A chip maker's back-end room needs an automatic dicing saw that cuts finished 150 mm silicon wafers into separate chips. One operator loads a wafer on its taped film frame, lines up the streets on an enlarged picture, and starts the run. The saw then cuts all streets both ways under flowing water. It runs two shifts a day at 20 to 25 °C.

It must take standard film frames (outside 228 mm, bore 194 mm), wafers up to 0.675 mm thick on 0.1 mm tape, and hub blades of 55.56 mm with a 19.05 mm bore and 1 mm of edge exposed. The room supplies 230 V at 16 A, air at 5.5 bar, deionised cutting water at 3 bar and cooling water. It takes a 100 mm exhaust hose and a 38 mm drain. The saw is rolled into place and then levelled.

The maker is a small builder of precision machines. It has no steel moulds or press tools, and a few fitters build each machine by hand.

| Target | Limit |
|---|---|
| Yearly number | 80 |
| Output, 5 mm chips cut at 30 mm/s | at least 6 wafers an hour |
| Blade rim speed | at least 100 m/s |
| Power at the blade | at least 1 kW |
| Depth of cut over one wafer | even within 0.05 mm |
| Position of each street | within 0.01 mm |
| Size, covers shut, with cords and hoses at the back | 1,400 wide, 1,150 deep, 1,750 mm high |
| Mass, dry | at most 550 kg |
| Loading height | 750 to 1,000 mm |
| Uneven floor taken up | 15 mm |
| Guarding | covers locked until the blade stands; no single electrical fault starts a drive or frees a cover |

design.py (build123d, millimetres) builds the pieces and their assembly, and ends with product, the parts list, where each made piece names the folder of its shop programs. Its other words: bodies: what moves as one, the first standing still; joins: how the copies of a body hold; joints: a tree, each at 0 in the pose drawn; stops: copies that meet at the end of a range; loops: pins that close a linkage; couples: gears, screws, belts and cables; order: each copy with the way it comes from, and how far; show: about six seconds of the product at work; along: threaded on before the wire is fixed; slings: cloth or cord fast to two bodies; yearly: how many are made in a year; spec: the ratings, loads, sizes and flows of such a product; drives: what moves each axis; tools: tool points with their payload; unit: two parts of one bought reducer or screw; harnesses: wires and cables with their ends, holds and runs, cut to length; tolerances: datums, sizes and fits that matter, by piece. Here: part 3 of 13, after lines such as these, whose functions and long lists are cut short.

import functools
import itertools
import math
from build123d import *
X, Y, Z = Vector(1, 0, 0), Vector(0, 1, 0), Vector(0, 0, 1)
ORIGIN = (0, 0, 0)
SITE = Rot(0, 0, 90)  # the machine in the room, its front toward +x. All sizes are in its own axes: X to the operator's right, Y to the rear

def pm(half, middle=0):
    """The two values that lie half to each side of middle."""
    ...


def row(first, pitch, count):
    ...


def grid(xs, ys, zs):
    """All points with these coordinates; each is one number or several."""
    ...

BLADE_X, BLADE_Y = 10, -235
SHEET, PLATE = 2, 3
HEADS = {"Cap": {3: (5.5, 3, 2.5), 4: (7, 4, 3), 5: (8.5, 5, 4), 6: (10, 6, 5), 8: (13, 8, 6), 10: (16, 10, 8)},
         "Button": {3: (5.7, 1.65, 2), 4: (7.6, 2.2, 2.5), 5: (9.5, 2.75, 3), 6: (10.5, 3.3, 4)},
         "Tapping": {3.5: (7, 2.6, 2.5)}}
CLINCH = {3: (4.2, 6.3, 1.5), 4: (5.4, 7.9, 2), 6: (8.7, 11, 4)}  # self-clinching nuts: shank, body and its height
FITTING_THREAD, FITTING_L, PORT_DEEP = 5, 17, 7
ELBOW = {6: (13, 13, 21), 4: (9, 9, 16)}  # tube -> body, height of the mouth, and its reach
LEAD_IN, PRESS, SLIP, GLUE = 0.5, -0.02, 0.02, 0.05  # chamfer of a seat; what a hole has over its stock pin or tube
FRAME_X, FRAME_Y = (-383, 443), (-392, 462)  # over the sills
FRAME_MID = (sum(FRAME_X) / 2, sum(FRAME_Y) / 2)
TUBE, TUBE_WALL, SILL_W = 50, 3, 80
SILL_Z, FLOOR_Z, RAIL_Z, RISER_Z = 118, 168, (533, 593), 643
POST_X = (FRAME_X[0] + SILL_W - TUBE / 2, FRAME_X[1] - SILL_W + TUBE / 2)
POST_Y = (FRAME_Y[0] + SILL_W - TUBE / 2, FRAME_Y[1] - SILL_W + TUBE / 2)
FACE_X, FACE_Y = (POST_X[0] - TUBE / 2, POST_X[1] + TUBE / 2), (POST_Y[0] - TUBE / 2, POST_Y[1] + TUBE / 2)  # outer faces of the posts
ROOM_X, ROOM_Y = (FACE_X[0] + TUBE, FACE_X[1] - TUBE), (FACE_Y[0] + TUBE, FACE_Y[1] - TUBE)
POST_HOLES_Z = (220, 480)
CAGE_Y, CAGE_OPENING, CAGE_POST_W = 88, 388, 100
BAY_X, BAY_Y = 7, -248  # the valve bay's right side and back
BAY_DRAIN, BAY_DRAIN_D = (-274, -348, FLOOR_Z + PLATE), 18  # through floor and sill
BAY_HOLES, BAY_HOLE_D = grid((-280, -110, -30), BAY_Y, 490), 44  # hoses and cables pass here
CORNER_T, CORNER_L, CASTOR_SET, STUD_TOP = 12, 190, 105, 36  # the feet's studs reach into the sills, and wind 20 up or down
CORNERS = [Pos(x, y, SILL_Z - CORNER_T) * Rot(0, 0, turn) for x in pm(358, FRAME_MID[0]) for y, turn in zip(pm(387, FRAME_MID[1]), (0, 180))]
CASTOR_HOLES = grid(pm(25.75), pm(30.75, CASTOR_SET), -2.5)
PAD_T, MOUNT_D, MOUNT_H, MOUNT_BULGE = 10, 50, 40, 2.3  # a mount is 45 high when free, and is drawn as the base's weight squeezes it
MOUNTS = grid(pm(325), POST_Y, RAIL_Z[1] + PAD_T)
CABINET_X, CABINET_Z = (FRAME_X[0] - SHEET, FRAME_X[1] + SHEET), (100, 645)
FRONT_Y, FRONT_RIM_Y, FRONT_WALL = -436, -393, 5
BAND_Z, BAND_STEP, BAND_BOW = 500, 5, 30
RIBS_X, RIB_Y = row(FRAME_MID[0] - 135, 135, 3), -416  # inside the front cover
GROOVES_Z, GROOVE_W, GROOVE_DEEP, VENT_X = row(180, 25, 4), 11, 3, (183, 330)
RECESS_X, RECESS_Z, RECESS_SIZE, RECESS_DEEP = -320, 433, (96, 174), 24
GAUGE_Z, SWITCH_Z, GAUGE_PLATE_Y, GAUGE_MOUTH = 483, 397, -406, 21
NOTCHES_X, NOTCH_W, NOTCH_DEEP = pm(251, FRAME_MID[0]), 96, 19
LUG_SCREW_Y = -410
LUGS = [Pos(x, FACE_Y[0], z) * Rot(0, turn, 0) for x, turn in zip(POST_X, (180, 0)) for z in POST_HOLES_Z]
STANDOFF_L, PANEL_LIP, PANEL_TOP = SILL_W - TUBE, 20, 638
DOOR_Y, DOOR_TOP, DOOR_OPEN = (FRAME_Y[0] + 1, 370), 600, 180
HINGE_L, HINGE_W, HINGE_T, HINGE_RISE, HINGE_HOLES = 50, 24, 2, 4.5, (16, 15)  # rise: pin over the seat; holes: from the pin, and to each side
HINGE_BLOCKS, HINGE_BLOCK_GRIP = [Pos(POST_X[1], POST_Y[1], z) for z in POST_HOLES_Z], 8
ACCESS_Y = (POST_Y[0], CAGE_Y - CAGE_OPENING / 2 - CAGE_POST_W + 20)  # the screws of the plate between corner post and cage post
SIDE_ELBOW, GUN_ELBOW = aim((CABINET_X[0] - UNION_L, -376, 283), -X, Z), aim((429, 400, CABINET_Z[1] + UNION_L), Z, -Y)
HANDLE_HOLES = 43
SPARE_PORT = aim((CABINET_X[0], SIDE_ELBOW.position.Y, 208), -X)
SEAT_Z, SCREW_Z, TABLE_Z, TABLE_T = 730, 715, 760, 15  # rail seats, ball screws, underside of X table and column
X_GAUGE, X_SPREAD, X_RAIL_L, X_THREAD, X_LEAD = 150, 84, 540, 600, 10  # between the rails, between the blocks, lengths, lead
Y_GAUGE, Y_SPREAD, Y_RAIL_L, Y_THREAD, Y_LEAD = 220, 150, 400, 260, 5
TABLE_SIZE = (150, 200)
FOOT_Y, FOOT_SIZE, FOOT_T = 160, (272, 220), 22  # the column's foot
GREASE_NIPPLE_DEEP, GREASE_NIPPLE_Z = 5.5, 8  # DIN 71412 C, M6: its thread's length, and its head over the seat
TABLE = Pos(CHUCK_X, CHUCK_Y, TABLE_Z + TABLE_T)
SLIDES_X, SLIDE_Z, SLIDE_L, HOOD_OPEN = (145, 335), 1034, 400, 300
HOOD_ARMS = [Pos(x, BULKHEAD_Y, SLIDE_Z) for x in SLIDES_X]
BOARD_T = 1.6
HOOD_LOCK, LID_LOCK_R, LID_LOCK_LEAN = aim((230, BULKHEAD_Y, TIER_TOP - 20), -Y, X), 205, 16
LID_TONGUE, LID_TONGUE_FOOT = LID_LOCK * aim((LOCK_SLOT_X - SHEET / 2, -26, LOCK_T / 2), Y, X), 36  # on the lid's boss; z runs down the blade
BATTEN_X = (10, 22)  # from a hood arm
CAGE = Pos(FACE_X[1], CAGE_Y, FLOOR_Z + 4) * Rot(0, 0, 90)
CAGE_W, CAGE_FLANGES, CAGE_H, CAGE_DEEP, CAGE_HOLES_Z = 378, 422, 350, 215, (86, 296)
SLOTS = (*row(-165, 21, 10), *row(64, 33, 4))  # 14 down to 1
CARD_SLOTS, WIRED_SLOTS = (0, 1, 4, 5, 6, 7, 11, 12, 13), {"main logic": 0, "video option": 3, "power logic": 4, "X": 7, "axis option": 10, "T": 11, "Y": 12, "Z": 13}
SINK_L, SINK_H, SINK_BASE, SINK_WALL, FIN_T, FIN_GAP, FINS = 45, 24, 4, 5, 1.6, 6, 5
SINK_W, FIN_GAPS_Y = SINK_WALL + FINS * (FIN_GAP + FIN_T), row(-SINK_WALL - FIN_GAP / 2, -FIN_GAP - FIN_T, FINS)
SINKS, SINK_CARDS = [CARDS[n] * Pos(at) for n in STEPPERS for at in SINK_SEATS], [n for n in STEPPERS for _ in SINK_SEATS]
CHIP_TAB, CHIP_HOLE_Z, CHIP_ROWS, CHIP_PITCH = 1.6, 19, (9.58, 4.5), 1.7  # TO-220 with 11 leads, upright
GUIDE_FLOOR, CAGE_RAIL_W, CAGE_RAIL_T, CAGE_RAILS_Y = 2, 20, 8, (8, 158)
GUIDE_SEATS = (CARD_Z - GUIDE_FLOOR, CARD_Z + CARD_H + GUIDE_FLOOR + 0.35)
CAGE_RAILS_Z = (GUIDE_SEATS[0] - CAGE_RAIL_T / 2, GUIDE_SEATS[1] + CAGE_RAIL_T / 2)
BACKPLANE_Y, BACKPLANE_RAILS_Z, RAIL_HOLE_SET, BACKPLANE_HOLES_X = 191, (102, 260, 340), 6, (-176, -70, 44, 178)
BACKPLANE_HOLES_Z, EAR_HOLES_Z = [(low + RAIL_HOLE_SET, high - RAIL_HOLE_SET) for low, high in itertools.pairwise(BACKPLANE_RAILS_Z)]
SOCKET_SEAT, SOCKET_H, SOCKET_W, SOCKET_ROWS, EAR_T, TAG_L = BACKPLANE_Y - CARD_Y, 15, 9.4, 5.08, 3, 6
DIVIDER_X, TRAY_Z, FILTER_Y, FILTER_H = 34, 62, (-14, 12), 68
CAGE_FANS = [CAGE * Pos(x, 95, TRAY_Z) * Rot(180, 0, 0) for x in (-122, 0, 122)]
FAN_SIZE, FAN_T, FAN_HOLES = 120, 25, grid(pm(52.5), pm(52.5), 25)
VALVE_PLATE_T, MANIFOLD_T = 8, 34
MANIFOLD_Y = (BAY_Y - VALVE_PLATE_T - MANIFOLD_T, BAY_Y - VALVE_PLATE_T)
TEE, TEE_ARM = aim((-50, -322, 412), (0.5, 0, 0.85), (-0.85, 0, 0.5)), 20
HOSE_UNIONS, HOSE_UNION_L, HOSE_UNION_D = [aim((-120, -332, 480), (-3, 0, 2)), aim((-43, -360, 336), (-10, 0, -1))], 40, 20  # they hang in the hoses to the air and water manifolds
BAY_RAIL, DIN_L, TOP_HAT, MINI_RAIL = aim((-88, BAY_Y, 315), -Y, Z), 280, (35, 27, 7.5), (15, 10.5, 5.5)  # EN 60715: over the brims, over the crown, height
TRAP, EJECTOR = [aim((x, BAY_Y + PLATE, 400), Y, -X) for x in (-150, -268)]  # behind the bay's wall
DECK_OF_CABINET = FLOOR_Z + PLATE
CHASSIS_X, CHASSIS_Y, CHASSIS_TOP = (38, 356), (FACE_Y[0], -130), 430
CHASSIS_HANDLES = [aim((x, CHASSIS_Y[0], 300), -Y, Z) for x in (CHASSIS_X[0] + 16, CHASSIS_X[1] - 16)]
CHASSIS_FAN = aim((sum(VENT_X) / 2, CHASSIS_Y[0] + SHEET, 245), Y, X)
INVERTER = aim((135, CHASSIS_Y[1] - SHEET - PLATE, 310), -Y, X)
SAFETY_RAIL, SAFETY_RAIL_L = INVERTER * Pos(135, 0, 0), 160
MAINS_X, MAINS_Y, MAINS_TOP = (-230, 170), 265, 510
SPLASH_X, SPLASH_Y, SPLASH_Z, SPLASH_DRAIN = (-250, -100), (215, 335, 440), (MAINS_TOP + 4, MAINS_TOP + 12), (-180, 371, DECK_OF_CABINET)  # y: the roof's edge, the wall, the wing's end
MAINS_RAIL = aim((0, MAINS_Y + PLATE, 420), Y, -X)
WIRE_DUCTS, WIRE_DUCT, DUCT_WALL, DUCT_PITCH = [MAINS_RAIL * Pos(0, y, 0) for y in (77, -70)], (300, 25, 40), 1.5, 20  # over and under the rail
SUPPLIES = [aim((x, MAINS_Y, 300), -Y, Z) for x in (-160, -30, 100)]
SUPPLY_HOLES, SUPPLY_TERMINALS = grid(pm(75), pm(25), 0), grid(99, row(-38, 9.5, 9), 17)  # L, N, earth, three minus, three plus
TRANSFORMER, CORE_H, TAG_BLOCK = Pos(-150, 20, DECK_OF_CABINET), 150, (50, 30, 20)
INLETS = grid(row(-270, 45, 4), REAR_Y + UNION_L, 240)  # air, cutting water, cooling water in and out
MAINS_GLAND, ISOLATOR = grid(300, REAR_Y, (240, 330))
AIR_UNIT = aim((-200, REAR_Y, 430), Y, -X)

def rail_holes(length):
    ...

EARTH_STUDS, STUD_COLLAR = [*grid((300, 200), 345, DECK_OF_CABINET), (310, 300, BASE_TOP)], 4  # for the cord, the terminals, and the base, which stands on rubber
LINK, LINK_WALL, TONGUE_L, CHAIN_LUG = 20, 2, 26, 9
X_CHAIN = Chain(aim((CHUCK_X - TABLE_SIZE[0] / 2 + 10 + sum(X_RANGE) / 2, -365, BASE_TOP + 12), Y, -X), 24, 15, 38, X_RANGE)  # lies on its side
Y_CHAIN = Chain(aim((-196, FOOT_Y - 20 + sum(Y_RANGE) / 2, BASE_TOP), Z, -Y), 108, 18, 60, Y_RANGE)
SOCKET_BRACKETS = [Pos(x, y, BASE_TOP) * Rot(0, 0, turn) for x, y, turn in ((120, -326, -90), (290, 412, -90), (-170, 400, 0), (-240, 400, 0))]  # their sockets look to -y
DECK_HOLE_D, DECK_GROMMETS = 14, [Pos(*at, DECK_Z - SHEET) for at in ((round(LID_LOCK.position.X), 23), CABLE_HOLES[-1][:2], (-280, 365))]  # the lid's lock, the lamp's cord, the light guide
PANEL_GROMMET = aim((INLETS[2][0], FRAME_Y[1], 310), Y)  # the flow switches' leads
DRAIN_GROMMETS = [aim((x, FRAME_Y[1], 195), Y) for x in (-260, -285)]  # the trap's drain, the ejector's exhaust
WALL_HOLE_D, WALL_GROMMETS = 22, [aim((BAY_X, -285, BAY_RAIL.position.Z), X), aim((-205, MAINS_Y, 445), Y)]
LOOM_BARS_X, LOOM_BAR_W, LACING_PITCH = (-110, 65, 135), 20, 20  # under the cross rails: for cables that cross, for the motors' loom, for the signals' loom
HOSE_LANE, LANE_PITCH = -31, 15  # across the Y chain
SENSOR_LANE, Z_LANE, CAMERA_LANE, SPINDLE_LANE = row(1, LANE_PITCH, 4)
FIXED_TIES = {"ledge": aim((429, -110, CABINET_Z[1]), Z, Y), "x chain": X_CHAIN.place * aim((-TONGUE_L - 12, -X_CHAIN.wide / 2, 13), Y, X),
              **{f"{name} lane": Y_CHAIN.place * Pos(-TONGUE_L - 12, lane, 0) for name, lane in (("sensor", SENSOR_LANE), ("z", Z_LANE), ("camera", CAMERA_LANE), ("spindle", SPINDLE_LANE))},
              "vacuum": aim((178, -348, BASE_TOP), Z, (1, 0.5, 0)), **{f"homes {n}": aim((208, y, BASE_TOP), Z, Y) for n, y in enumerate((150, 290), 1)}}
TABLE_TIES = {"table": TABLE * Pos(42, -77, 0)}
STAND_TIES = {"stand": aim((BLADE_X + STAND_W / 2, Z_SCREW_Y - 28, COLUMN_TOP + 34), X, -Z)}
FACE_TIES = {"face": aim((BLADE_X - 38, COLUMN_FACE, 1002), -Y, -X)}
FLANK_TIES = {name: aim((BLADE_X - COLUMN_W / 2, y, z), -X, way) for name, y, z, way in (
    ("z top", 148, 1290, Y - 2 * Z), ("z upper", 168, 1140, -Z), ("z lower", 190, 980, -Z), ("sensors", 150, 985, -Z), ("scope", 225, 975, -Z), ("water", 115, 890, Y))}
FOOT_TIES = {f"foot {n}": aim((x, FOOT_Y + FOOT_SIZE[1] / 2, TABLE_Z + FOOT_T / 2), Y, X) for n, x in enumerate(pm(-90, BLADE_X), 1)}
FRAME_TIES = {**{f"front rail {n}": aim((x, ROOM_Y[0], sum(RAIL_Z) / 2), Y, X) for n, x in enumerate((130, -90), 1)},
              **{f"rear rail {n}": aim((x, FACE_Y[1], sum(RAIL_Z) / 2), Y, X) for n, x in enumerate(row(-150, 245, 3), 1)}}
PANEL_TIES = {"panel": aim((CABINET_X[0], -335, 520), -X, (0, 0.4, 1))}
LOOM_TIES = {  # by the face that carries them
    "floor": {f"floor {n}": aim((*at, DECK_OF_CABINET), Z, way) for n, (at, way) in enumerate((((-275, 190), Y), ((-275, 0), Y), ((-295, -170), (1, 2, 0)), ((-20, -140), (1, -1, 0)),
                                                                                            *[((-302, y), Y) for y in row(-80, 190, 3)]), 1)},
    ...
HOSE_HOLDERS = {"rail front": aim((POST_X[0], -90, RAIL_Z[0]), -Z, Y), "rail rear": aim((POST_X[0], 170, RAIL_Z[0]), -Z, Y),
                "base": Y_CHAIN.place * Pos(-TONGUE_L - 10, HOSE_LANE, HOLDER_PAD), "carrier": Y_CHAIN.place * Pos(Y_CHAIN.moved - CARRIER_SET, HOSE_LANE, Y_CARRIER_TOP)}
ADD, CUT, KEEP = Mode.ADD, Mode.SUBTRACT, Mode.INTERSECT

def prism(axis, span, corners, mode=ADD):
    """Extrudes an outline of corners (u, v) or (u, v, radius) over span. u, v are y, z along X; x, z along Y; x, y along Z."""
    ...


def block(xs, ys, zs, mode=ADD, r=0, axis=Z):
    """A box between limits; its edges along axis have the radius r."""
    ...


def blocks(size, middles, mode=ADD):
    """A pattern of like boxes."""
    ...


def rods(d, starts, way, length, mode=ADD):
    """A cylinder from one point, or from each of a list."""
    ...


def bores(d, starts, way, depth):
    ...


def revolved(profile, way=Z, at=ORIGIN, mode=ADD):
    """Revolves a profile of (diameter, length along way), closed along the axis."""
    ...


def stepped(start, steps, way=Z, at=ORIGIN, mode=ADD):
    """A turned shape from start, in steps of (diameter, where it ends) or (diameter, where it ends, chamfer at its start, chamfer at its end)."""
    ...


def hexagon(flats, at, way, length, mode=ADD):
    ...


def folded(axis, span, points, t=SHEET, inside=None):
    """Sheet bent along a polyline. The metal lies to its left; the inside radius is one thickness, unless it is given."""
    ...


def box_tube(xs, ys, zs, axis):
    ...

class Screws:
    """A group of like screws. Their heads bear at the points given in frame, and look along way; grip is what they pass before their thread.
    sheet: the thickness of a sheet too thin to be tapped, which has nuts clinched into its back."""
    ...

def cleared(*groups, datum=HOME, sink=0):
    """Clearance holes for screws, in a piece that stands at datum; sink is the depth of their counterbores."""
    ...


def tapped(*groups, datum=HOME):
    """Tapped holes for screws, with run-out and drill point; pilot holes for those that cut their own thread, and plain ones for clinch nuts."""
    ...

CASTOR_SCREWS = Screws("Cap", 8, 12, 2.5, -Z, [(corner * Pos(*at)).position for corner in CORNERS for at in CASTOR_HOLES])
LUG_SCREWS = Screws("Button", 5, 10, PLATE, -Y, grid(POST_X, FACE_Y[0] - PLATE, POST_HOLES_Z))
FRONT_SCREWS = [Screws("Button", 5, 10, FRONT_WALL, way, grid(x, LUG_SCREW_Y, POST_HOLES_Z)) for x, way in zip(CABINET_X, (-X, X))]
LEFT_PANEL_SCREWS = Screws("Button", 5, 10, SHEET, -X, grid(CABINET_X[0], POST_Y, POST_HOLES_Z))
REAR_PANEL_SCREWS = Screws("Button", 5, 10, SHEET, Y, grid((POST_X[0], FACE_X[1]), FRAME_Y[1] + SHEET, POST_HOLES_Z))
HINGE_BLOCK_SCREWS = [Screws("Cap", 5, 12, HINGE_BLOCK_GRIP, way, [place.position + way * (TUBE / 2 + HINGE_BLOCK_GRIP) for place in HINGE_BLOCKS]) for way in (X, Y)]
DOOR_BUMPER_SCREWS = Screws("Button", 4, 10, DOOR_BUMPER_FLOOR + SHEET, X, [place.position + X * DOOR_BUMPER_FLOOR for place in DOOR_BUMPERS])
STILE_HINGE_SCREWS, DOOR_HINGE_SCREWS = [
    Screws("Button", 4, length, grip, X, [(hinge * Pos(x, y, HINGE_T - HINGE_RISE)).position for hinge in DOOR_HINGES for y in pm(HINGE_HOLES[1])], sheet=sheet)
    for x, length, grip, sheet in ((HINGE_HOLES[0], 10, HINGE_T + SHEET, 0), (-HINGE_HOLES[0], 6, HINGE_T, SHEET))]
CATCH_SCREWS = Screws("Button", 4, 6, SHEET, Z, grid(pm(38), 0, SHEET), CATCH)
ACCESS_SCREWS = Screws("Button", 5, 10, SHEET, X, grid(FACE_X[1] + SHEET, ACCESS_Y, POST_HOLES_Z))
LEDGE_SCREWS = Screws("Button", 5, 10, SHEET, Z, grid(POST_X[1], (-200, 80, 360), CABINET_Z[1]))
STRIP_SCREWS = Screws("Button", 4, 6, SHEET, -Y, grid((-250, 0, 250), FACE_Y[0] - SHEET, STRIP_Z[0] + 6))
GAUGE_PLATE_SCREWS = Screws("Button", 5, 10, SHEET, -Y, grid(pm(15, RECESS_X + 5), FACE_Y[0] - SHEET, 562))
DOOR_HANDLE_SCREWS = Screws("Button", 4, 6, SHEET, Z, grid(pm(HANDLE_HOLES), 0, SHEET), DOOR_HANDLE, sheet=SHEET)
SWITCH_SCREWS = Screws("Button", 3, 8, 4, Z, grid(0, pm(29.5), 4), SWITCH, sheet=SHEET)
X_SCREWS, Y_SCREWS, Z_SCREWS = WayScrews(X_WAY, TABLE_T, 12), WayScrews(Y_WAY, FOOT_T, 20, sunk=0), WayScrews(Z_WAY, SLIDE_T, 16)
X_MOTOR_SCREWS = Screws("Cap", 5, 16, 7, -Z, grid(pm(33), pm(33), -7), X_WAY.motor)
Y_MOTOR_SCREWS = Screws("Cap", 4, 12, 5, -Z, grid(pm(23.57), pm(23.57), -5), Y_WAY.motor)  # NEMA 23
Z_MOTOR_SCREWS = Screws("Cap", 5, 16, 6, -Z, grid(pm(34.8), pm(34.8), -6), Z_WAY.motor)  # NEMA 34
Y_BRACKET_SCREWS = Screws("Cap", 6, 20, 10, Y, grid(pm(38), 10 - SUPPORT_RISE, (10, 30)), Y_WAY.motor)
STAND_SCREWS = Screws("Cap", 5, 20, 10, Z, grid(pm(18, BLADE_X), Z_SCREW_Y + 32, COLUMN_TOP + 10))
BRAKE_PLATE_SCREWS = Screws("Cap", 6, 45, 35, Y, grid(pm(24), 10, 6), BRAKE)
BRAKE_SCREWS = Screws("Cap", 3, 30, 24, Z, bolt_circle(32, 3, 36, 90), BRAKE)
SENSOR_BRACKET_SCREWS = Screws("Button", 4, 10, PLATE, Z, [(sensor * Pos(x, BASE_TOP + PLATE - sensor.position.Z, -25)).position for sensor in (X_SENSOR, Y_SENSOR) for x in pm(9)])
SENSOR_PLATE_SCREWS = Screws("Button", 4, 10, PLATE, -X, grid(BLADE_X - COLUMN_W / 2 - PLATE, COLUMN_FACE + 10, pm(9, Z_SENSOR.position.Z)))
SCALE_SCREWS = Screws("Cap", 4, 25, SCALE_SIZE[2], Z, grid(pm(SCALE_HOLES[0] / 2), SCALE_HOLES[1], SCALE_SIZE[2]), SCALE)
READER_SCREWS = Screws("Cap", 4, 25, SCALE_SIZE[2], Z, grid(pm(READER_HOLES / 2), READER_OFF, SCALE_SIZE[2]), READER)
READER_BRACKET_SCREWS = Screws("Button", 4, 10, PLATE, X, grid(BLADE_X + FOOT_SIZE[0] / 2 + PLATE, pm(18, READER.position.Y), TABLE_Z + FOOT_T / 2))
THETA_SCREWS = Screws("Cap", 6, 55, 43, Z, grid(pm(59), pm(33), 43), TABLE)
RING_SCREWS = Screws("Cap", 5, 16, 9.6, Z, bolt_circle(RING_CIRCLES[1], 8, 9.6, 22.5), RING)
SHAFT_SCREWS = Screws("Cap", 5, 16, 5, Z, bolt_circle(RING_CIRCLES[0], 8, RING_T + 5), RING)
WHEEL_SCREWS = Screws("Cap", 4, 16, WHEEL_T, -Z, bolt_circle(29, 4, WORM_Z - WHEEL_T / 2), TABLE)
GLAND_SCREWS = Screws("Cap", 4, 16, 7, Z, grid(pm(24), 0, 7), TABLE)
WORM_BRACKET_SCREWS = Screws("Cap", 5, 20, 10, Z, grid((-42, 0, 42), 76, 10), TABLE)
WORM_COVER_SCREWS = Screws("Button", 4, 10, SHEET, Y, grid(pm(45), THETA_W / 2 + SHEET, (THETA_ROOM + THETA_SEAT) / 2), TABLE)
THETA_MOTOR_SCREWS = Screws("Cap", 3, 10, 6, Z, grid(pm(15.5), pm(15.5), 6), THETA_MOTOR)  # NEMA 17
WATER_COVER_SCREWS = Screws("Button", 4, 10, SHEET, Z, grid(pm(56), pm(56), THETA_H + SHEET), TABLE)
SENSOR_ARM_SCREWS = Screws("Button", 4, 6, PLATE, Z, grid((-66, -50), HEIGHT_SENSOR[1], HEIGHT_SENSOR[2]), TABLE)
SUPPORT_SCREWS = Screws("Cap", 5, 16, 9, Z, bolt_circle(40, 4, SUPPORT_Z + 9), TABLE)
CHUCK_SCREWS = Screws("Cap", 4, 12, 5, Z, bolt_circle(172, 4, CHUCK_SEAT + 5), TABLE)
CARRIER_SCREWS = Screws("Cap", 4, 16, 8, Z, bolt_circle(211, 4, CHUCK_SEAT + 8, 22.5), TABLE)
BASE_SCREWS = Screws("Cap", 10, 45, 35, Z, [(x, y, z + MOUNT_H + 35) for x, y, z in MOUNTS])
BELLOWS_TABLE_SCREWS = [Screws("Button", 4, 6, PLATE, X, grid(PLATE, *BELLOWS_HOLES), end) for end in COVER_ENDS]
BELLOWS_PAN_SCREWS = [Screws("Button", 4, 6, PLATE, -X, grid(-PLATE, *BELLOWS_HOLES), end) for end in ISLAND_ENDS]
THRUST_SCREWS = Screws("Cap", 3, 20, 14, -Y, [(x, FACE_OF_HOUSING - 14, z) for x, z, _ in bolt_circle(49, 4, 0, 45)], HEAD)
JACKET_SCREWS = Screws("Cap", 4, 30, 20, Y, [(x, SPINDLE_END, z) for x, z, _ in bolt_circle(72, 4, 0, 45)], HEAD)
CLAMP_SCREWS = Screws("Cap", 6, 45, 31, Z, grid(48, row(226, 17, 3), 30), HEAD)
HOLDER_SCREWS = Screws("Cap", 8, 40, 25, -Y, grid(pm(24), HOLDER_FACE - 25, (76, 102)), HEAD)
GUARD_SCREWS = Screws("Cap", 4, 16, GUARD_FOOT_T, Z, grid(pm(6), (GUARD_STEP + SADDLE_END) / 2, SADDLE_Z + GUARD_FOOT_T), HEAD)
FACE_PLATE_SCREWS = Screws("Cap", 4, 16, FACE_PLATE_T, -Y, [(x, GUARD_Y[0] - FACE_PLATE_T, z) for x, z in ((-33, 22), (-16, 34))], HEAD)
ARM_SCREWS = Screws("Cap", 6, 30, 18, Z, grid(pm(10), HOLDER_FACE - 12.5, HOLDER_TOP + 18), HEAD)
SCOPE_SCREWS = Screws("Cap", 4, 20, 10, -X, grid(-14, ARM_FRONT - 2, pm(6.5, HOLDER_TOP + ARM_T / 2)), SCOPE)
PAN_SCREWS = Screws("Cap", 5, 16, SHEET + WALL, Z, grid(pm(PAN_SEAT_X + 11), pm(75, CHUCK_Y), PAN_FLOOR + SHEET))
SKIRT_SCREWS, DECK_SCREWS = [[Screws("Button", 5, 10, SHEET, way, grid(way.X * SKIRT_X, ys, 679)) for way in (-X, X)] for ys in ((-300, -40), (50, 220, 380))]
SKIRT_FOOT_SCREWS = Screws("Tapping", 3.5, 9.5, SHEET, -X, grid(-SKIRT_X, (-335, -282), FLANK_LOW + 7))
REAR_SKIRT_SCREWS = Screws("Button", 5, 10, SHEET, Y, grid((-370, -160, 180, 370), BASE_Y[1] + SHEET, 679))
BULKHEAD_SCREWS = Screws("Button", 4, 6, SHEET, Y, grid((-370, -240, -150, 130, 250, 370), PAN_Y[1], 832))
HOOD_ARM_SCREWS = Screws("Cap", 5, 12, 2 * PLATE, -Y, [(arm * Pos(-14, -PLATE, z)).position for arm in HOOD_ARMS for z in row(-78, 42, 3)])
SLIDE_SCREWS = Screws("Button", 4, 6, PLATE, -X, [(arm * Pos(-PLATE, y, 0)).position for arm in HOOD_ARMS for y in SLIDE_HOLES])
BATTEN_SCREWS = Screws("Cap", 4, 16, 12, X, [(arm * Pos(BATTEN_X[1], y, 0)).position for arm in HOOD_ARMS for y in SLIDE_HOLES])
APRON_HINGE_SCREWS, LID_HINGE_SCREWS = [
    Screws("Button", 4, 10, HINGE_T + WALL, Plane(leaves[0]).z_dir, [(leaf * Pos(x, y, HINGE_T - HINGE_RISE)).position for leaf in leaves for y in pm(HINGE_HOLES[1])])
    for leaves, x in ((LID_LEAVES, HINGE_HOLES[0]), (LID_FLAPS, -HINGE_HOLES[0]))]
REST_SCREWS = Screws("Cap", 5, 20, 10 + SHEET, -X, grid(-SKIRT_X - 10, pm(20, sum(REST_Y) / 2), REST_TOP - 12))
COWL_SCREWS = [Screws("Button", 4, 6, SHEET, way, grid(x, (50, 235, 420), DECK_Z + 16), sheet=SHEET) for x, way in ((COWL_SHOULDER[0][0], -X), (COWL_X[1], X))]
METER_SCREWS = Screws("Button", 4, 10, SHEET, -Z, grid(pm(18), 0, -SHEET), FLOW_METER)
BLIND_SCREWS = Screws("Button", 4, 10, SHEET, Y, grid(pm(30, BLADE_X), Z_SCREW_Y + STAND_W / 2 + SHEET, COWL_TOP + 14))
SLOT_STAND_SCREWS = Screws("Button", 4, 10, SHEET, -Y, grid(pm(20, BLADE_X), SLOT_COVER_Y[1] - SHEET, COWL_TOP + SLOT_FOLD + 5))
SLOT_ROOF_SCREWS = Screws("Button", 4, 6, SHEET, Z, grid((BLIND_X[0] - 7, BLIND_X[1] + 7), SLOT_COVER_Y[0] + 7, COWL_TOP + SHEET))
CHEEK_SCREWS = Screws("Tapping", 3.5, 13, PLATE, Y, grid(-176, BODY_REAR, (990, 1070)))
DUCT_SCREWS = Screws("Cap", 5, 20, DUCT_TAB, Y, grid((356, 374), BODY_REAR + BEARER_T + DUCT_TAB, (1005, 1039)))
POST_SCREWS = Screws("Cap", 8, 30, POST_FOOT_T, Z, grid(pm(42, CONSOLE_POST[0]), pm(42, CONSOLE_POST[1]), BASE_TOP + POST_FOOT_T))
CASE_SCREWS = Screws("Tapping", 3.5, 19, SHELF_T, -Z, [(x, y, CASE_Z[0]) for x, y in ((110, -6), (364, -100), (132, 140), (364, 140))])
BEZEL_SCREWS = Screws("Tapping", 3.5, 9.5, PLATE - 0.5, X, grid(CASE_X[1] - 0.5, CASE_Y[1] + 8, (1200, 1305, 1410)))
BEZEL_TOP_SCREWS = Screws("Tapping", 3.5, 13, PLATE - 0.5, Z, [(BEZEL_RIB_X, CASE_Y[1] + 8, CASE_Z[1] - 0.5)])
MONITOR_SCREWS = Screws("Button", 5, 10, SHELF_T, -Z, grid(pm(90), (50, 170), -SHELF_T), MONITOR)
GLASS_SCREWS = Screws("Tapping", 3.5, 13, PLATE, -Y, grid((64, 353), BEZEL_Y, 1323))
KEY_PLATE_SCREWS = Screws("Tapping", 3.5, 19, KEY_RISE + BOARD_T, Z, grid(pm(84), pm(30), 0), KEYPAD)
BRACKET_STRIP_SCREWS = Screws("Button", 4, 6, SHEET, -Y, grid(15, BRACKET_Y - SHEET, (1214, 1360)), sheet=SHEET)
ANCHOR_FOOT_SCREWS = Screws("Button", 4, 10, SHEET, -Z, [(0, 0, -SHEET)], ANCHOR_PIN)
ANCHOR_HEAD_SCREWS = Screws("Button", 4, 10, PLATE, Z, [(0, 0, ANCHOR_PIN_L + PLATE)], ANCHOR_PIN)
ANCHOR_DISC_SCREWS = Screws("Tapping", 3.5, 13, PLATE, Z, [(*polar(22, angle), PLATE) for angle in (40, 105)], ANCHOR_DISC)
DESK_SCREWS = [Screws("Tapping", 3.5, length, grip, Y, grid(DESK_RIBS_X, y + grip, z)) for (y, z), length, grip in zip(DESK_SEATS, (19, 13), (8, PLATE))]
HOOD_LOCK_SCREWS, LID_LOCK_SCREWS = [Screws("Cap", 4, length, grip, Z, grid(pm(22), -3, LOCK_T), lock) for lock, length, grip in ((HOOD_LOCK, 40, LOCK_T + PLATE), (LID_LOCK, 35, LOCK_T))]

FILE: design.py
LID_TONGUE_SCREWS = Screws("Tapping", 3.5, 13, SHEET, Z, grid((12, 29), 0, SHEET), LID_TONGUE)
LOCK_TONGUE_SCREWS = Screws("Tapping", 3.5, 9.5, SHEET, X, grid(BATTEN_X[1], (-86, -70), HOOD_LOCK.position.Z - SLIDE_Z), HOOD_ARMS[0] * Pos(SHEET, 0, 0))

# ---- Card cage, valve bay and power
CAGE_SCREWS = Screws("Cap", 5, 12, SHEET, -Y, grid(pm(CAGE_OPENING / 2 + 11), -SHEET, CAGE_HOLES_Z), CAGE)
CAGE_RAIL_SCREWS, BACKPLANE_RAIL_SCREWS, TRAY_SCREWS, FILTER_SCREWS = [
    [Screws("Button", 3, 8, SHEET, way, grid(way.X * (CAGE_W / 2 + SHEET), ys, zs), CAGE, sheet) for way in (-X, X)]
    for ys, zs, sheet in ((CAGE_RAILS_Y, CAGE_RAILS_Z, 0), (BACKPLANE_Y + BOARD_T + CAGE_RAIL_T / 2, BACKPLANE_RAILS_Z, 0), ((45, 145), 20, SHEET), (7, FILTER_H / 2, SHEET))]
DIVIDER_SCREWS = [Screws("Cap", 3, 20, CAGE_RAIL_T, way, [(DIVIDER_X, CAGE_RAILS_Y[0], z + way.Z * CAGE_RAIL_T)], CAGE) for way, z in zip((-Z, Z), GUIDE_SEATS)]
BACKPLANE_SCREWS = Screws("Button", 3, 8, BOARD_T, -Y, grid(BACKPLANE_HOLES_X, BACKPLANE_Y, BACKPLANE_HOLES_Z), CAGE)
WIRED_SOCKET_SCREWS = Screws("Button", 3, 8, EAR_T, -Y, grid(tuple(SLOTS[k] for k in WIRED_SLOTS.values()), BACKPLANE_Y + BOARD_T - EAR_T, EAR_HOLES_Z), CAGE)
SINK_SCREWS = [Screws("Button", 3, 8, BOARD_T, -Z, grid(pm(15), FIN_GAPS_Y[FINS // 2], -BOARD_T), sink) for sink in SINKS]
CHIP_SCREWS = [Screws("Button", 3, 8, CHIP_TAB, Y, [(0, CHIP_TAB, CHIP_HOLE_Z)], sink) for sink in SINKS]
CAGE_FAN_SCREWS = Screws("Cap", 4, 30, FAN_T, -Z, [(fan * Pos(at)).position for fan in CAGE_FANS for at in FAN_HOLES], sheet=SHEET)
CHASSIS_FAN_SCREWS = Screws("Cap", 4, 30, FAN_T, Z, FAN_HOLES, CHASSIS_FAN, sheet=SHEET)

CHASSIS_SCREWS = Screws("Button", 5, 10, SHEET, Z, grid((CHASSIS_X[0] + 14, CHASSIS_X[1] - 14), (-295, -160), DECK_OF_CABINET + SHEET))
CHASSIS_HANDLE_SCREWS = Screws("Button", 4, 6, SHEET, -Y, [(handle * Pos(x, 0, SHEET)).position for handle in CHASSIS_HANDLES for x in pm(HANDLE_HOLES)], sheet=SHEET)
INVERTER_SCREWS = Screws("Cap", 4, 8, 4, Z, grid(pm(46.5), pm(65.5), 4), INVERTER)
INVERTER_PLATE_SCREWS = Screws("Button", 5, 10, SHEET, Y, grid(row(INVERTER.position.X - 55, 120, 3), CHASSIS_Y[1], pm(9, DECK_OF_CABINET + 23)))
MAINS_PLATE_SCREWS = Screws("Button", 5, 10, PLATE, Z, grid((-200, -30, 140), MAINS_Y + 26, DECK_OF_CABINET + PLATE))
SPLASH_SCREWS = Screws("Button", 5, 10, SHEET, Z, grid((SPLASH_X[0] + 15, SPLASH_X[1] - 35), SPLASH_Y[1] + 16, DECK_OF_CABINET + SHEET))
MAINS_RAIL_SCREWS, BAY_RAIL_SCREWS = [Screws("Button", 4, 6, 1, Z, rail_holes(DIN_L), rail) for rail in (MAINS_RAIL, BAY_RAIL)]
SAFETY_RAIL_SCREWS = Screws("Button", 4, 6, 1, Z, rail_holes(SAFETY_RAIL_L), SAFETY_RAIL)
SUPPLY_SCREWS = Screws("Button", 4, 6, PLATE, Y, [(supply * Pos(x, y, -PLATE)).position for supply in SUPPLIES for x, y, _ in SUPPLY_HOLES])
TRANSFORMER_SCREWS = Screws("Cap", 6, 20, PLATE, Z, grid(pm(60), pm(72), PLATE), TRANSFORMER, sheet=PLATE)
VALVE_PLATE_SCREWS = Screws("Cap", 5, 12, VALVE_PLATE_T, -Y, [(x, MANIFOLD_Y[1], z) for x, z in ((-220, 457), (-144, 457), (-226, 210), (-226, 236))])
AIR_BLOCK_SCREWS, WATER_BLOCK_SCREWS, VACUUM_BLOCK_SCREWS = [Screws("Cap", 4, 35, MANIFOLD_T - 5, -Y, [(x, MANIFOLD_Y[0] + 5, z) for x, z in points]) for points in (
    ((-204, 442), (-168, 342)), ((-206, 324), (-198, 288)), ((-204, 266), (-162, 186)))]
TRAP_SCREWS = Screws("Cap", 4, 8, 5, Y, [(unit * Pos(x, y, 5)).position for unit, y in ((TRAP, -16), (EJECTOR, -10)) for x in pm(28)])
AIR_UNIT_SCREWS = Screws("Cap", 4, 8, 4, Z, grid(pm(72), 0, 4), AIR_UNIT, sheet=SHEET)

# ---- Cable ways
SOCKET_BRACKET_SCREWS = Screws("Button", 5, 10, PLATE, Z, [(bracket * Pos(x, 24, PLATE)).position for bracket in SOCKET_BRACKETS for x in pm(24)])
CHAIN_SCREWS = Screws("Button", 4, 10, LINK_WALL, Z, [*[(X_CHAIN.place * Pos(x, LINK_WALL - X_CHAIN.wide / 2, 22)).position for x in (-19, -7)],
                                                     *[(Y_CHAIN.place * Pos(-19, y, LINK_WALL)).position for y in (HOSE_LANE, CAMERA_LANE + LANE_PITCH / 2)]])
X_CHAIN_SCREWS = Screws("Button", 4, 6, PLATE, Y, grid((-19, -7), X_CHAIN.wide / 2 + 0.5 + 2 * PLATE, 3.5), X_CHAIN.end)
Y_CHAIN_SCREWS = Screws("Button", 4, 6, LINK_WALL, Z, grid(CHAIN_LUG / 2, pm((Y_CHAIN.wide + CHAIN_LUG) / 2), LINK_WALL), Y_CHAIN.end)
X_CARRIER_SCREWS = Screws("Button", 5, 10, PLATE, -Y, grid(pm(X_SPREAD / 2), -TABLE_SIZE[1] / 2 - PLATE, -TABLE_T / 2), TABLE)
Y_CARRIER_SCREWS = Screws("Button", 5, 10, PLATE, Z, grid(BLADE_X - Y_GAUGE / 2, pm(12, FOOT_Y - 12), TABLE_Z + FOOT_T + PLATE))
FIXED_TIE_SCREWS, TABLE_TIE_SCREWS, STAND_TIE_SCREWS, FACE_TIE_SCREWS, FLANK_TIE_SCREWS, FOOT_TIE_SCREWS, FRAME_TIE_SCREWS, PANEL_TIE_SCREWS = [
    Screws("Button", 4, 6, SHEET, way, [(tie * Pos(0, 0, SHEET)).position for tie in ties.values()])
    for ties, way in ((FIXED_TIES, Z), (TABLE_TIES, Z), (STAND_TIES, X), (FACE_TIES, -Y), (FLANK_TIES, -X), (FOOT_TIES, Y), (FRAME_TIES, Y), (PANEL_TIES, -X))]
HOSE_HOLDER_SCREWS = {name: Screws("Button", 4, 10, 4, Z, [(0, 0, 4)], place) for name, place in HOSE_HOLDERS.items()}
LOOM_TIE_SCREWS = {face: Screws("Button", 4, 6, SHEET, Plane(next(iter(ties.values()))).z_dir, [(tie * Pos(0, 0, SHEET)).position for tie in ties.values()]) for face, ties in LOOM_TIES.items()}
LOOM_BAR_SCREWS = [Screws("Button", 5, 10, PLATE, -Z, grid(LOOM_BARS_X, y, RAIL_Z[0] - PLATE)) for y in POST_Y]
WIRE_DUCT_SCREWS = Screws("Button", 4, 6, DUCT_WALL, Y, [(duct * Pos(x, 0, DUCT_WALL)).position for duct in WIRE_DUCTS for x in (-35, 95)])

# ---- The sheets that have clinch nuts
CLINCHED = {"Floor": [TRANSFORMER_SCREWS], "Side door": [DOOR_HINGE_SCREWS, DOOR_HANDLE_SCREWS], "Rear panel": [AIR_UNIT_SCREWS], "Gauge plate": [SWITCH_SCREWS],
            "Left deck": COWL_SCREWS[:1], "Right deck": COWL_SCREWS[1:], "Console bracket": [BRACKET_STRIP_SCREWS],
            "Fan tray": [CAGE_FAN_SCREWS, *TRAY_SCREWS], "Filter frame": FILTER_SCREWS, "Power chassis": [CHASSIS_FAN_SCREWS, CHASSIS_HANDLE_SCREWS]}


# ======== Standard parts
def make_screw(kind, d, length):
    head, high, key = HEADS[kind][d]
    crown = [(head, 0.9 * high), (head - 0.2 * high, high)] if kind == "Cap" else [(head, 0.15 * high), (0.9 * head, 0.4 * high), (0.5 * head, high)]
    with BuildPart() as screw:
        revolved([(0.8 * d, -length), (d, 0.1 * d - length), (d, 0), (head, 0), *crown])
        hexagon(key, (0, 0, high), -Z, 0.55 * high, CUT)
    return screw.part


def make_clinch_nut(d):
    shank, body, high = CLINCH[d]
    with BuildPart() as nut:
        stepped(-0.9, [(shank, 0), (body, high)])
        Hole(d / 2)
    return nut.part


def screws(kind, d, length):
    return copies(make_screw(kind, d, length), Screws.stock[kind, d, length])


def copies(piece, places):
    return [SITE * (place if isinstance(place, Location) else Pos(*place)) * piece for place in places]


def make_nut(d, flats, high):
    with BuildPart() as nut:
        hexagon(flats, ORIGIN, Z, high)
        bores(d, ORIGIN, Z, high)
    return nut.part


def make_ring(bore, outside, length):
    """A plain ring: a bearing's race, a spacer, a washer."""
    with BuildPart() as ring:
        rods(outside, ORIGIN, Z, length)
        bores(bore, ORIGIN, Z, length)
    return ring.part


def make_o_ring(bore, cord):
    with BuildPart() as seal:
        Torus((bore + cord) / 2, cord / 2)
    return seal.part


def make_fitting(thread_d, body, tube):
    """Straight push-in fitting; it seats on z = 0."""
    with BuildPart() as fitting:
        stepped(-FITTING_THREAD, [(thread_d, 0), (body - 1, FITTING_L - 3), (body - 3, FITTING_L - 2), (body - 1, FITTING_L)])
        hexagon(body, ORIGIN, Z, 5)
        stepped(-FITTING_THREAD, [(thread_d / 2, 4), (tube, FITTING_L)], mode=CUT)
    return fitting.part


def make_elbow(thread_d, tube):
    """Push-in elbow; it seats on z = 0 and its mouth looks along x."""
    body, rise, reach = ELBOW[tube]
    with BuildPart() as elbow:
        stepped(-FITTING_THREAD, [(thread_d, 0), (body, reach)])
        hexagon(math.ceil(thread_d + 4.2), ORIGIN, Z, 4)
        stepped(0, [(body - 1, reach - 3), (tube + 3, reach - 2), (body, reach)], X, (0, 0, rise))
        bores(tube - 1.5, (0, 0, -FITTING_THREAD), Z, FITTING_THREAD + rise)
        bores(tube, (-tube / 2, 0, rise), X, reach + tube / 2)
    return elbow.part


def make_hose_tee():
    """Push-in tee for 6 mm tube; its run lies along z, its branch along x."""
    with BuildPart() as tee:
        Box(14, 14, 14)
        fillet(tee.edges(), 1)
        for way in (Z, -Z, X):
            stepped(7, [(11, TEE_ARM - 8), (13, TEE_ARM - 3), (9, TEE_ARM - 2), (13, TEE_ARM)], way)
            bores(6, way * TEE_ARM, -way, 14)
        bores(5, -Z * TEE_ARM, Z, 2 * TEE_ARM)
        bores(4, ORIGIN, X, TEE_ARM)
    return tee.part


def make_hose_union():
    """Straight union with two fluted compression nuts, along z."""
    half = HOSE_UNION_L / 2
    with BuildPart() as union:
        with BuildSketch(Plane.XY.offset(5)):
            Circle(HOSE_UNION_D / 2)
            with PolarLocations(HOSE_UNION_D / 2, 18):
                Circle(0.9, mode=CUT)
        extrude(amount=half - 9)
        stepped(0, [(HOSE_UNION_D - 6, 5), (HOSE_UNION_D - 3, half, 0, 1)])
        mirror(about=Plane.XY)
        hexagon(HOSE_UNION_D - 1, Z * -4, Z, 8)
        stepped(-half, [(6, -4), (4, 4), (6, half)], mode=CUT)
    return union.part


def make_set_screw(d, length):
    with BuildPart() as screw:
        stepped(-length, [(d, 0, 0.1 * d, 0.1 * d)])
        hexagon(d / 2, ORIGIN, -Z, 0.4 * d, CUT)
    return screw.part


def make_dowel(d, length):
    with BuildPart() as dowel:
        stepped(0, [(d, length, 0.1 * d, 0.1 * d)])
    return dowel.part


def make_grommet(hole, bore, wall, lip=2):
    """It sits in a wall that stands on z = 0."""
    with BuildPart() as grommet:
        stepped(-2, [(hole + 2 * lip, 0, 1, 0), (hole, wall), (hole + 4, wall + 2, 0, 1)])
        bores(bore, (0, 0, -2), Z, wall + 4)
    return grommet.part


def make_grease_nipple():
    """It seats on z = 0, and its head looks along x."""
    with BuildPart() as nipple:
        with BuildSketch():
            RegularPolygon(4.5, 6, major_radius=False, rotation=30)
        extrude(amount=12.5)
        stepped(-GREASE_NIPPLE_DEEP, [(6, 0, LEAD_IN, 0)])
        revolved([(6, 0), (6, 4.5), (5, 6), (5, 7.3), (6.5, 8.3), (6.5, 9.4), (3.2, 12), (2, 12), (2, 11.5), (1, 11.9)], X, (0, 0, GREASE_NIPPLE_Z))
        bores(2.5, (0, 0, -GREASE_NIPPLE_DEEP), Z, GREASE_NIPPLE_DEEP + GREASE_NIPPLE_Z)
    return nipple.part


# ======== Cabinet frame
def make_sill(length):
    """Mitred at both ends; its outer side lies on y = 0."""
    with BuildPart() as sill:
        box_tube(pm(length / 2), (0, SILL_W), (0, TUBE), X)
        prism(Z, (-1, TUBE + 1), [(-length / 2 - 1, -1), (length / 2 + 1, -1), (0, length / 2)], KEEP)
    return sill.part


def make_cross_sill():
    with BuildPart() as sill:
        add(make_sill(FRAME_X[1] - FRAME_X[0]))
        bores(BAY_DRAIN_D, (BAY_DRAIN[0] - FRAME_MID[0], BAY_DRAIN[1] - FRAME_Y[0], 0), Z, TUBE)
        bores(17, [(corner.position.X - FRAME_MID[0], corner.position.Y - FRAME_Y[0], 0) for corner in CORNERS[::2]], Z, TUBE_WALL)
    return sill.part


def make_side_sill():
    return make_sill(FRAME_Y[1] - FRAME_Y[0])


def make_corner_post():
    heights = tuple(z - FLOOR_Z for z in POST_HOLES_Z)
    with BuildPart() as post:
        box_tube(pm(TUBE / 2), pm(TUBE / 2), (0, RAIL_Z[0] - FLOOR_Z), Z)
        for way in (-X, -Y):
            bores(5, grid(0, 0, heights), way, TUBE)
    return post.part


def cage_post(side, *more):
    edge = CAGE_Y + side * CAGE_OPENING / 2
    with BuildPart() as post:
        box_tube(pm(TUBE / 2, POST_X[1]), (edge, edge + side * CAGE_POST_W), (FLOOR_Z, RAIL_Z[0]), Z)
        tapped(CAGE_SCREWS, *more)
    return post.part


def make_front_cage_post():
    return cage_post(-1, ACCESS_SCREWS)


def make_rear_cage_post():
    return cage_post(1)


def cross_rail(y, *groups):
    with BuildPart() as rail:
        box_tube(FACE_X, pm(TUBE / 2, y), RAIL_Z, X)
        bores(12, MOUNTS, -Z, 2 * PAD_T)  # room for the mounts' studs
        tapped(*groups)
    return rail.part


def make_front_rail():
    return cross_rail(POST_Y[0], STRIP_SCREWS, GAUGE_PLATE_SCREWS, FRAME_TIE_SCREWS, LOOM_BAR_SCREWS[0])


def make_rear_rail():
    return cross_rail(POST_Y[1], FRAME_TIE_SCREWS, LOOM_BAR_SCREWS[1])


def side_rail(x, *groups):
    with BuildPart() as rail:
        box_tube(pm(TUBE / 2, x), ROOM_Y, RAIL_Z, Y)
        tapped(*groups)
    return rail.part

def make_left_rail():
    return side_rail(POST_X[0], HOSE_HOLDER_SCREWS["rail front"], HOSE_HOLDER_SCREWS["rail rear"], LOOM_TIE_SCREWS["left rail"])


def make_right_rail():
    return side_rail(POST_X[1], CATCH_SCREWS)


def make_riser():
    with BuildPart() as riser:
        box_tube(pm(TUBE / 2, POST_X[1]), FACE_Y, (RAIL_Z[1], RISER_Z), Y)
        tapped(LEDGE_SCREWS)
    return riser.part


def make_floor():
    with BuildPart() as floor:
        block((ROOM_X[0] - 10, ROOM_X[1] + 10), (ROOM_Y[0], ROOM_Y[1] + 10), (FLOOR_Z, FLOOR_Z + PLATE))
        block((ROOM_X[0] + 6, ROOM_X[1] - 6), (FRAME_Y[0] + 6, ROOM_Y[0]), (FLOOR_Z, FLOOR_Z + PLATE))
        blocks((TUBE + 12, TUBE + 12, 20), grid(POST_X, POST_Y, FLOOR_Z), CUT)
        block((ROOM_X[1] - 6, FACE_X[1]), pm(CAGE_OPENING / 2 + CAGE_POST_W + 6, CAGE_Y), pm(10, FLOOR_Z), CUT)
        bores(5, EARTH_STUDS[:2], -Z, PLATE)
        bores(BAY_DRAIN_D, BAY_DRAIN, -Z, PLATE)
        bores(5, grid((-252, 74), -378, DECK_OF_CABINET), -Z, PLATE)
        bores(14, SPLASH_DRAIN, -Z, PLATE)
        tapped(CHASSIS_SCREWS, MAINS_PLATE_SCREWS, SPLASH_SCREWS, TRANSFORMER_SCREWS, LOOM_TIE_SCREWS["floor"])
    return floor.part


def make_bay_wall():
    """Back and right side of the valve bay, which keep water from the electrics."""
    with BuildPart() as wall:
        folded(Z, (FLOOR_Z + PLATE, RAIL_Z[0]), [(FACE_X[0] + 8, BAY_Y), (BAY_X, BAY_Y), (BAY_X, FRAME_Y[0] + 6), (BAY_X + 26, FRAME_Y[0] + 6)], PLATE)
        bores(BAY_HOLE_D, BAY_HOLES, Y, PLATE)
        bores(WALL_HOLE_D, WALL_GROMMETS[0].position, X, PLATE)
        block(pm(LOOM_BAR_W / 2 + 2, LOOM_BARS_X[0]), pm(5, BAY_Y), pm(PLATE + 2, RAIL_Z[0]), CUT)
        tapped(VALVE_PLATE_SCREWS, BAY_RAIL_SCREWS, TRAP_SCREWS, LOOM_TIE_SCREWS["bay side"])
    return wall.part


def make_corner_plate():
    with BuildPart() as plate:
        block(pm(36), (-30, CORNER_L - 30), (0, CORNER_T), r=5)
        bores(16, ORIGIN, Z, CORNER_T)
        bores(8, CASTOR_HOLES, Z, 2 * CORNER_T)
    return plate.part


def make_mount_pad():
    with BuildPart() as pad:
        block(pm(25), pm(25), (-PAD_T, 0), r=5)
        bores(10, ORIGIN, -Z, PAD_T)
    return pad.part


def make_rubber_mount():
    with BuildPart() as mount:
        with BuildSketch(Plane.XZ):
            with BuildLine():
                flank = ThreePointArc((MOUNT_D / 2, 0), (MOUNT_D / 2 + MOUNT_BULGE, MOUNT_H / 2), (MOUNT_D / 2, MOUNT_H))
                Polyline(flank @ 1, (0, MOUNT_H), (0, 0), flank @ 0)
            make_face()
        revolve(axis=Axis.Z)
        rods(10, ORIGIN, -Z, 18)
        bores(10, (0, 0, MOUNT_H), -Z, 13)
    return mount.part


def make_levelling_foot():
    """Its origin is where the stud enters the frame."""
    floor = CORNER_T - SILL_Z
    with BuildPart() as foot:
        revolved([(80, floor), (80, floor + 9), (28, floor + 26), (16, floor + 30), (16, STUD_TOP)])
        hexagon(24, (0, 0, floor + 30), Z, 9)
    return foot.part


def make_castor():
    """Swivel castor; its plate's top lies on z = 0."""
    with BuildPart() as castor:
        block(pm(33.5), pm(38.5), (-2.5, 0), r=6)
        bores(8.2, [(x, y - CASTOR_SET, z) for x, y, z in CASTOR_HOLES], Z, 2.5)
        rods(50, (0, 0, -2.5), -Z, 9)
        prism(X, pm(18.5), [(-22, -11.5), (22, -11.5), (44, -72, 8), (20, -72, 8)])
        block(pm(16), pm(50), (-80, -14), CUT)
        stepped(-19, [(12, -12.5), (75, 12.5), (12, 19)], X, (0, 30, -62.5))
    return castor.part


# ======== Cabinet covers
def front_form(inset, rim_y):
    """The front cover as a solid, inset from its outer face."""
    (left, right), (low, top) = [(a + inset, b - inset) for a, b in (CABINET_X, CABINET_Z)]
    face = FRONT_Y + inset
    with BuildPart() as form:
        with BuildSketch(Plane.XY.offset(BAND_Z + inset)):
            with BuildLine():
                ThreePointArc((left, face - BAND_STEP), (FRAME_MID[0], face - BAND_BOW), (right, face - BAND_STEP))
                Polyline((right, face - BAND_STEP), (right, rim_y), (left, rim_y), (left, face - BAND_STEP))
            make_face()
        extrude(amount=top - BAND_Z - inset)
        fillet([edge for edge in form.edges() if edge.center().Y < rim_y - 1 and edge.center().Z > BAND_Z + inset + 1], 9 - inset)
        prism(Z, (low, BAND_Z + inset), [(left, rim_y), (left, face, 9 - inset), (right, face, 9 - inset), (right, rim_y)])
        for y, shrink in ((FRONT_Y - BAND_BOW, -4), (FRONT_Y - 1, 0), (FRONT_Y + RECESS_DEEP + inset, 22)):
            with BuildSketch(Plane.XZ.offset(-y)):
                with Locations((RECESS_X, RECESS_Z)):
                    RectangleRounded(*[size - shrink + 2 * inset for size in RECESS_SIZE], 9 + inset)
        loft(ruled=True, mode=CUT)
    return form.part


def make_front_cover():
    floor = FRONT_Y + RECESS_DEEP
    with BuildPart() as core:
        add(front_form(FRONT_WALL, FRONT_RIM_Y + 5))
        for x in RIBS_X:
            prism(Z, CABINET_Z, [(x - 2.5, FRONT_Y - BAND_BOW), (x + 2.5, FRONT_Y - BAND_BOW), (x + 1.5, RIB_Y), (x - 1.5, RIB_Y)], CUT)
    with BuildPart() as cover:
        add(front_form(0, FRONT_RIM_Y))
        block(pm(44, RECESS_X), (floor - 14, floor + 3), pm(5, 443), r=2.5, axis=X)  # the bar between gauge and switch
        add(core.part, mode=CUT)
        blocks((900, 2 * GROOVE_DEEP, GROOVE_W), grid(FRAME_MID[0], FRONT_Y, GROOVES_Z), CUT)
        for z in GROOVES_Z:
            block(VENT_X, pm(10, FRONT_Y), pm(GROOVE_W / 2, z), CUT, r=2, axis=Y)
        for x in NOTCHES_X:
            block(pm(NOTCH_W / 2, x), pm(NOTCH_DEEP, FRONT_RIM_Y), pm(10, CABINET_Z[1]), CUT, r=8)
        block(pm(29, RECESS_X), pm(8, floor), pm(26, GAUGE_Z - 3), CUT, r=5, axis=Y)
        block(pm(28, RECESS_X), pm(8, floor), pm(36, SWITCH_Z), CUT, r=5, axis=Y)
        cleared(*FRONT_SCREWS)
    return cover.part


def make_cover_lug():
    reach = CABINET_X[1] - FRONT_WALL - POST_X[1]
    with BuildPart() as lug:
        folded(Z, pm(15), [(reach, LUG_SCREW_Y - FACE_Y[0] - 10), (reach, 0), (-12, 0)], PLATE)
        cleared(LUG_SCREWS, datum=LUGS[-1])
        tapped(FRONT_SCREWS[1], datum=LUGS[-1])
    return lug.part


def make_standoff():
    with BuildPart() as standoff:
        hexagon(10, ORIGIN, Z, STANDOFF_L)
        rods(5, ORIGIN, -Z, 8)
        bores(5, (0, 0, STANDOFF_L), -Z, 12)
    return standoff.part


def make_left_panel():
    x, low = CABINET_X[0], CABINET_Z[0]
    with BuildPart() as panel:
        folded(Y, (DOOR_Y[0], FRAME_Y[1] - 1), [(x + PANEL_LIP, PANEL_TOP), (x, PANEL_TOP), (x, low), (x + PANEL_LIP, low)])
        bores(14.5, SIDE_ELBOW.position, X, 30)
        bores(DECK_HOLE_D, SPARE_PORT.position, X, SHEET)
        cleared(LEFT_PANEL_SCREWS)
        tapped(PANEL_TIE_SCREWS)
    return panel.part


def make_rear_panel():
    y, low = FRAME_Y[1] + SHEET, CABINET_Z[0]
    with BuildPart() as panel:
        folded(X, CABINET_X, [(y - PANEL_LIP, low), (y, low), (y, PANEL_TOP), (y - PANEL_LIP, PANEL_TOP)])
        blocks((2 * PANEL_LIP + 2, 2 * PANEL_LIP + 2, 10), grid(CABINET_X, y, (low, PANEL_TOP)), CUT)
        blocks((80, 5, 6), grid(row(110, 95, 3), y - 1, row(420, 14, 7)), CUT)  # warm air leaves here
        bores(14.5, INLETS, -Y, 30)
        bores(20.5, MAINS_GLAND, -Y, SHEET)
        bores(22.5, ISOLATOR, -Y, SHEET)
        bores(DECK_HOLE_D, [place.position for place in (PANEL_GROMMET, *DRAIN_GROMMETS)], Y, SHEET)
        cleared(REAR_PANEL_SCREWS)
        tapped(AIR_UNIT_SCREWS, LOOM_TIE_SCREWS["rear panel"])
    return panel.part


def right_panel(ys):
    x, low = CABINET_X[1], CABINET_Z[0]
    folded(Y, ys, [(x - PANEL_LIP, low), (x, low), (x, DOOR_TOP), (x - PANEL_LIP, DOOR_TOP)])


def make_side_door():
    with BuildPart() as door:
        right_panel(DOOR_Y)
        blocks((5, 80, 6), grid(CABINET_X[1] - 1, row(CAGE_Y - 135, 90, 4), row(184, 14, 4)), CUT)  # intake before the filter
        tapped(DOOR_HINGE_SCREWS, DOOR_HANDLE_SCREWS)
    return door.part


def make_access_plate():
    """Behind the side door it shuts the way to the mains gear, which then takes a tool."""
    with BuildPart() as plate:
        block((FACE_X[1], FACE_X[1] + SHEET), (ACCESS_Y[0] - 15, ACCESS_Y[1] + 15), (FLOOR_Z + 1, RAIL_Z[0] - 1), r=4, axis=X)
        cleared(ACCESS_SCREWS)
    return plate.part


def make_door_stile():
    x, edge, flange = CABINET_X[1], DOOR_Y[1] + 2, (FLOOR_Z + 4, DOOR_TOP - 12)
    with BuildPart() as stile:
        right_panel((edge, FRAME_Y[1] - 1))
        block(pm(5, x), pm(3 * SHEET, edge), (flange[0] - SHEET, flange[1] + SHEET), CUT)
        folded(Z, flange, [(x - PANEL_LIP, edge), (x, edge), (x, edge + PANEL_LIP)])  # stiffens the free edge
        cleared(STILE_HINGE_SCREWS, DOOR_BUMPER_SCREWS)
    return stile.part


def make_hinge_block():
    """Screwed round the corner post; it carries a hinge and a bumper through the stile, and the rear panel's edge."""
    post, skin = TUBE / 2, TUBE / 2 + STANDOFF_L
    with BuildPart() as hinge_block:
        prism(Z, pm(HINGE_L / 2), [(post, -29, 2), (skin, -29, 2), (skin, skin, 2), (-12, skin, 2), (-12, post, 2), (post, post, 2 * TUBE_WALL - 0.5)])
        cleared(*HINGE_BLOCK_SCREWS, datum=HINGE_BLOCKS[0], sink=STANDOFF_L - HINGE_BLOCK_GRIP)
        tapped(STILE_HINGE_SCREWS, DOOR_BUMPER_SCREWS, REAR_PANEL_SCREWS, datum=HINGE_BLOCKS[0])
    return hinge_block.part
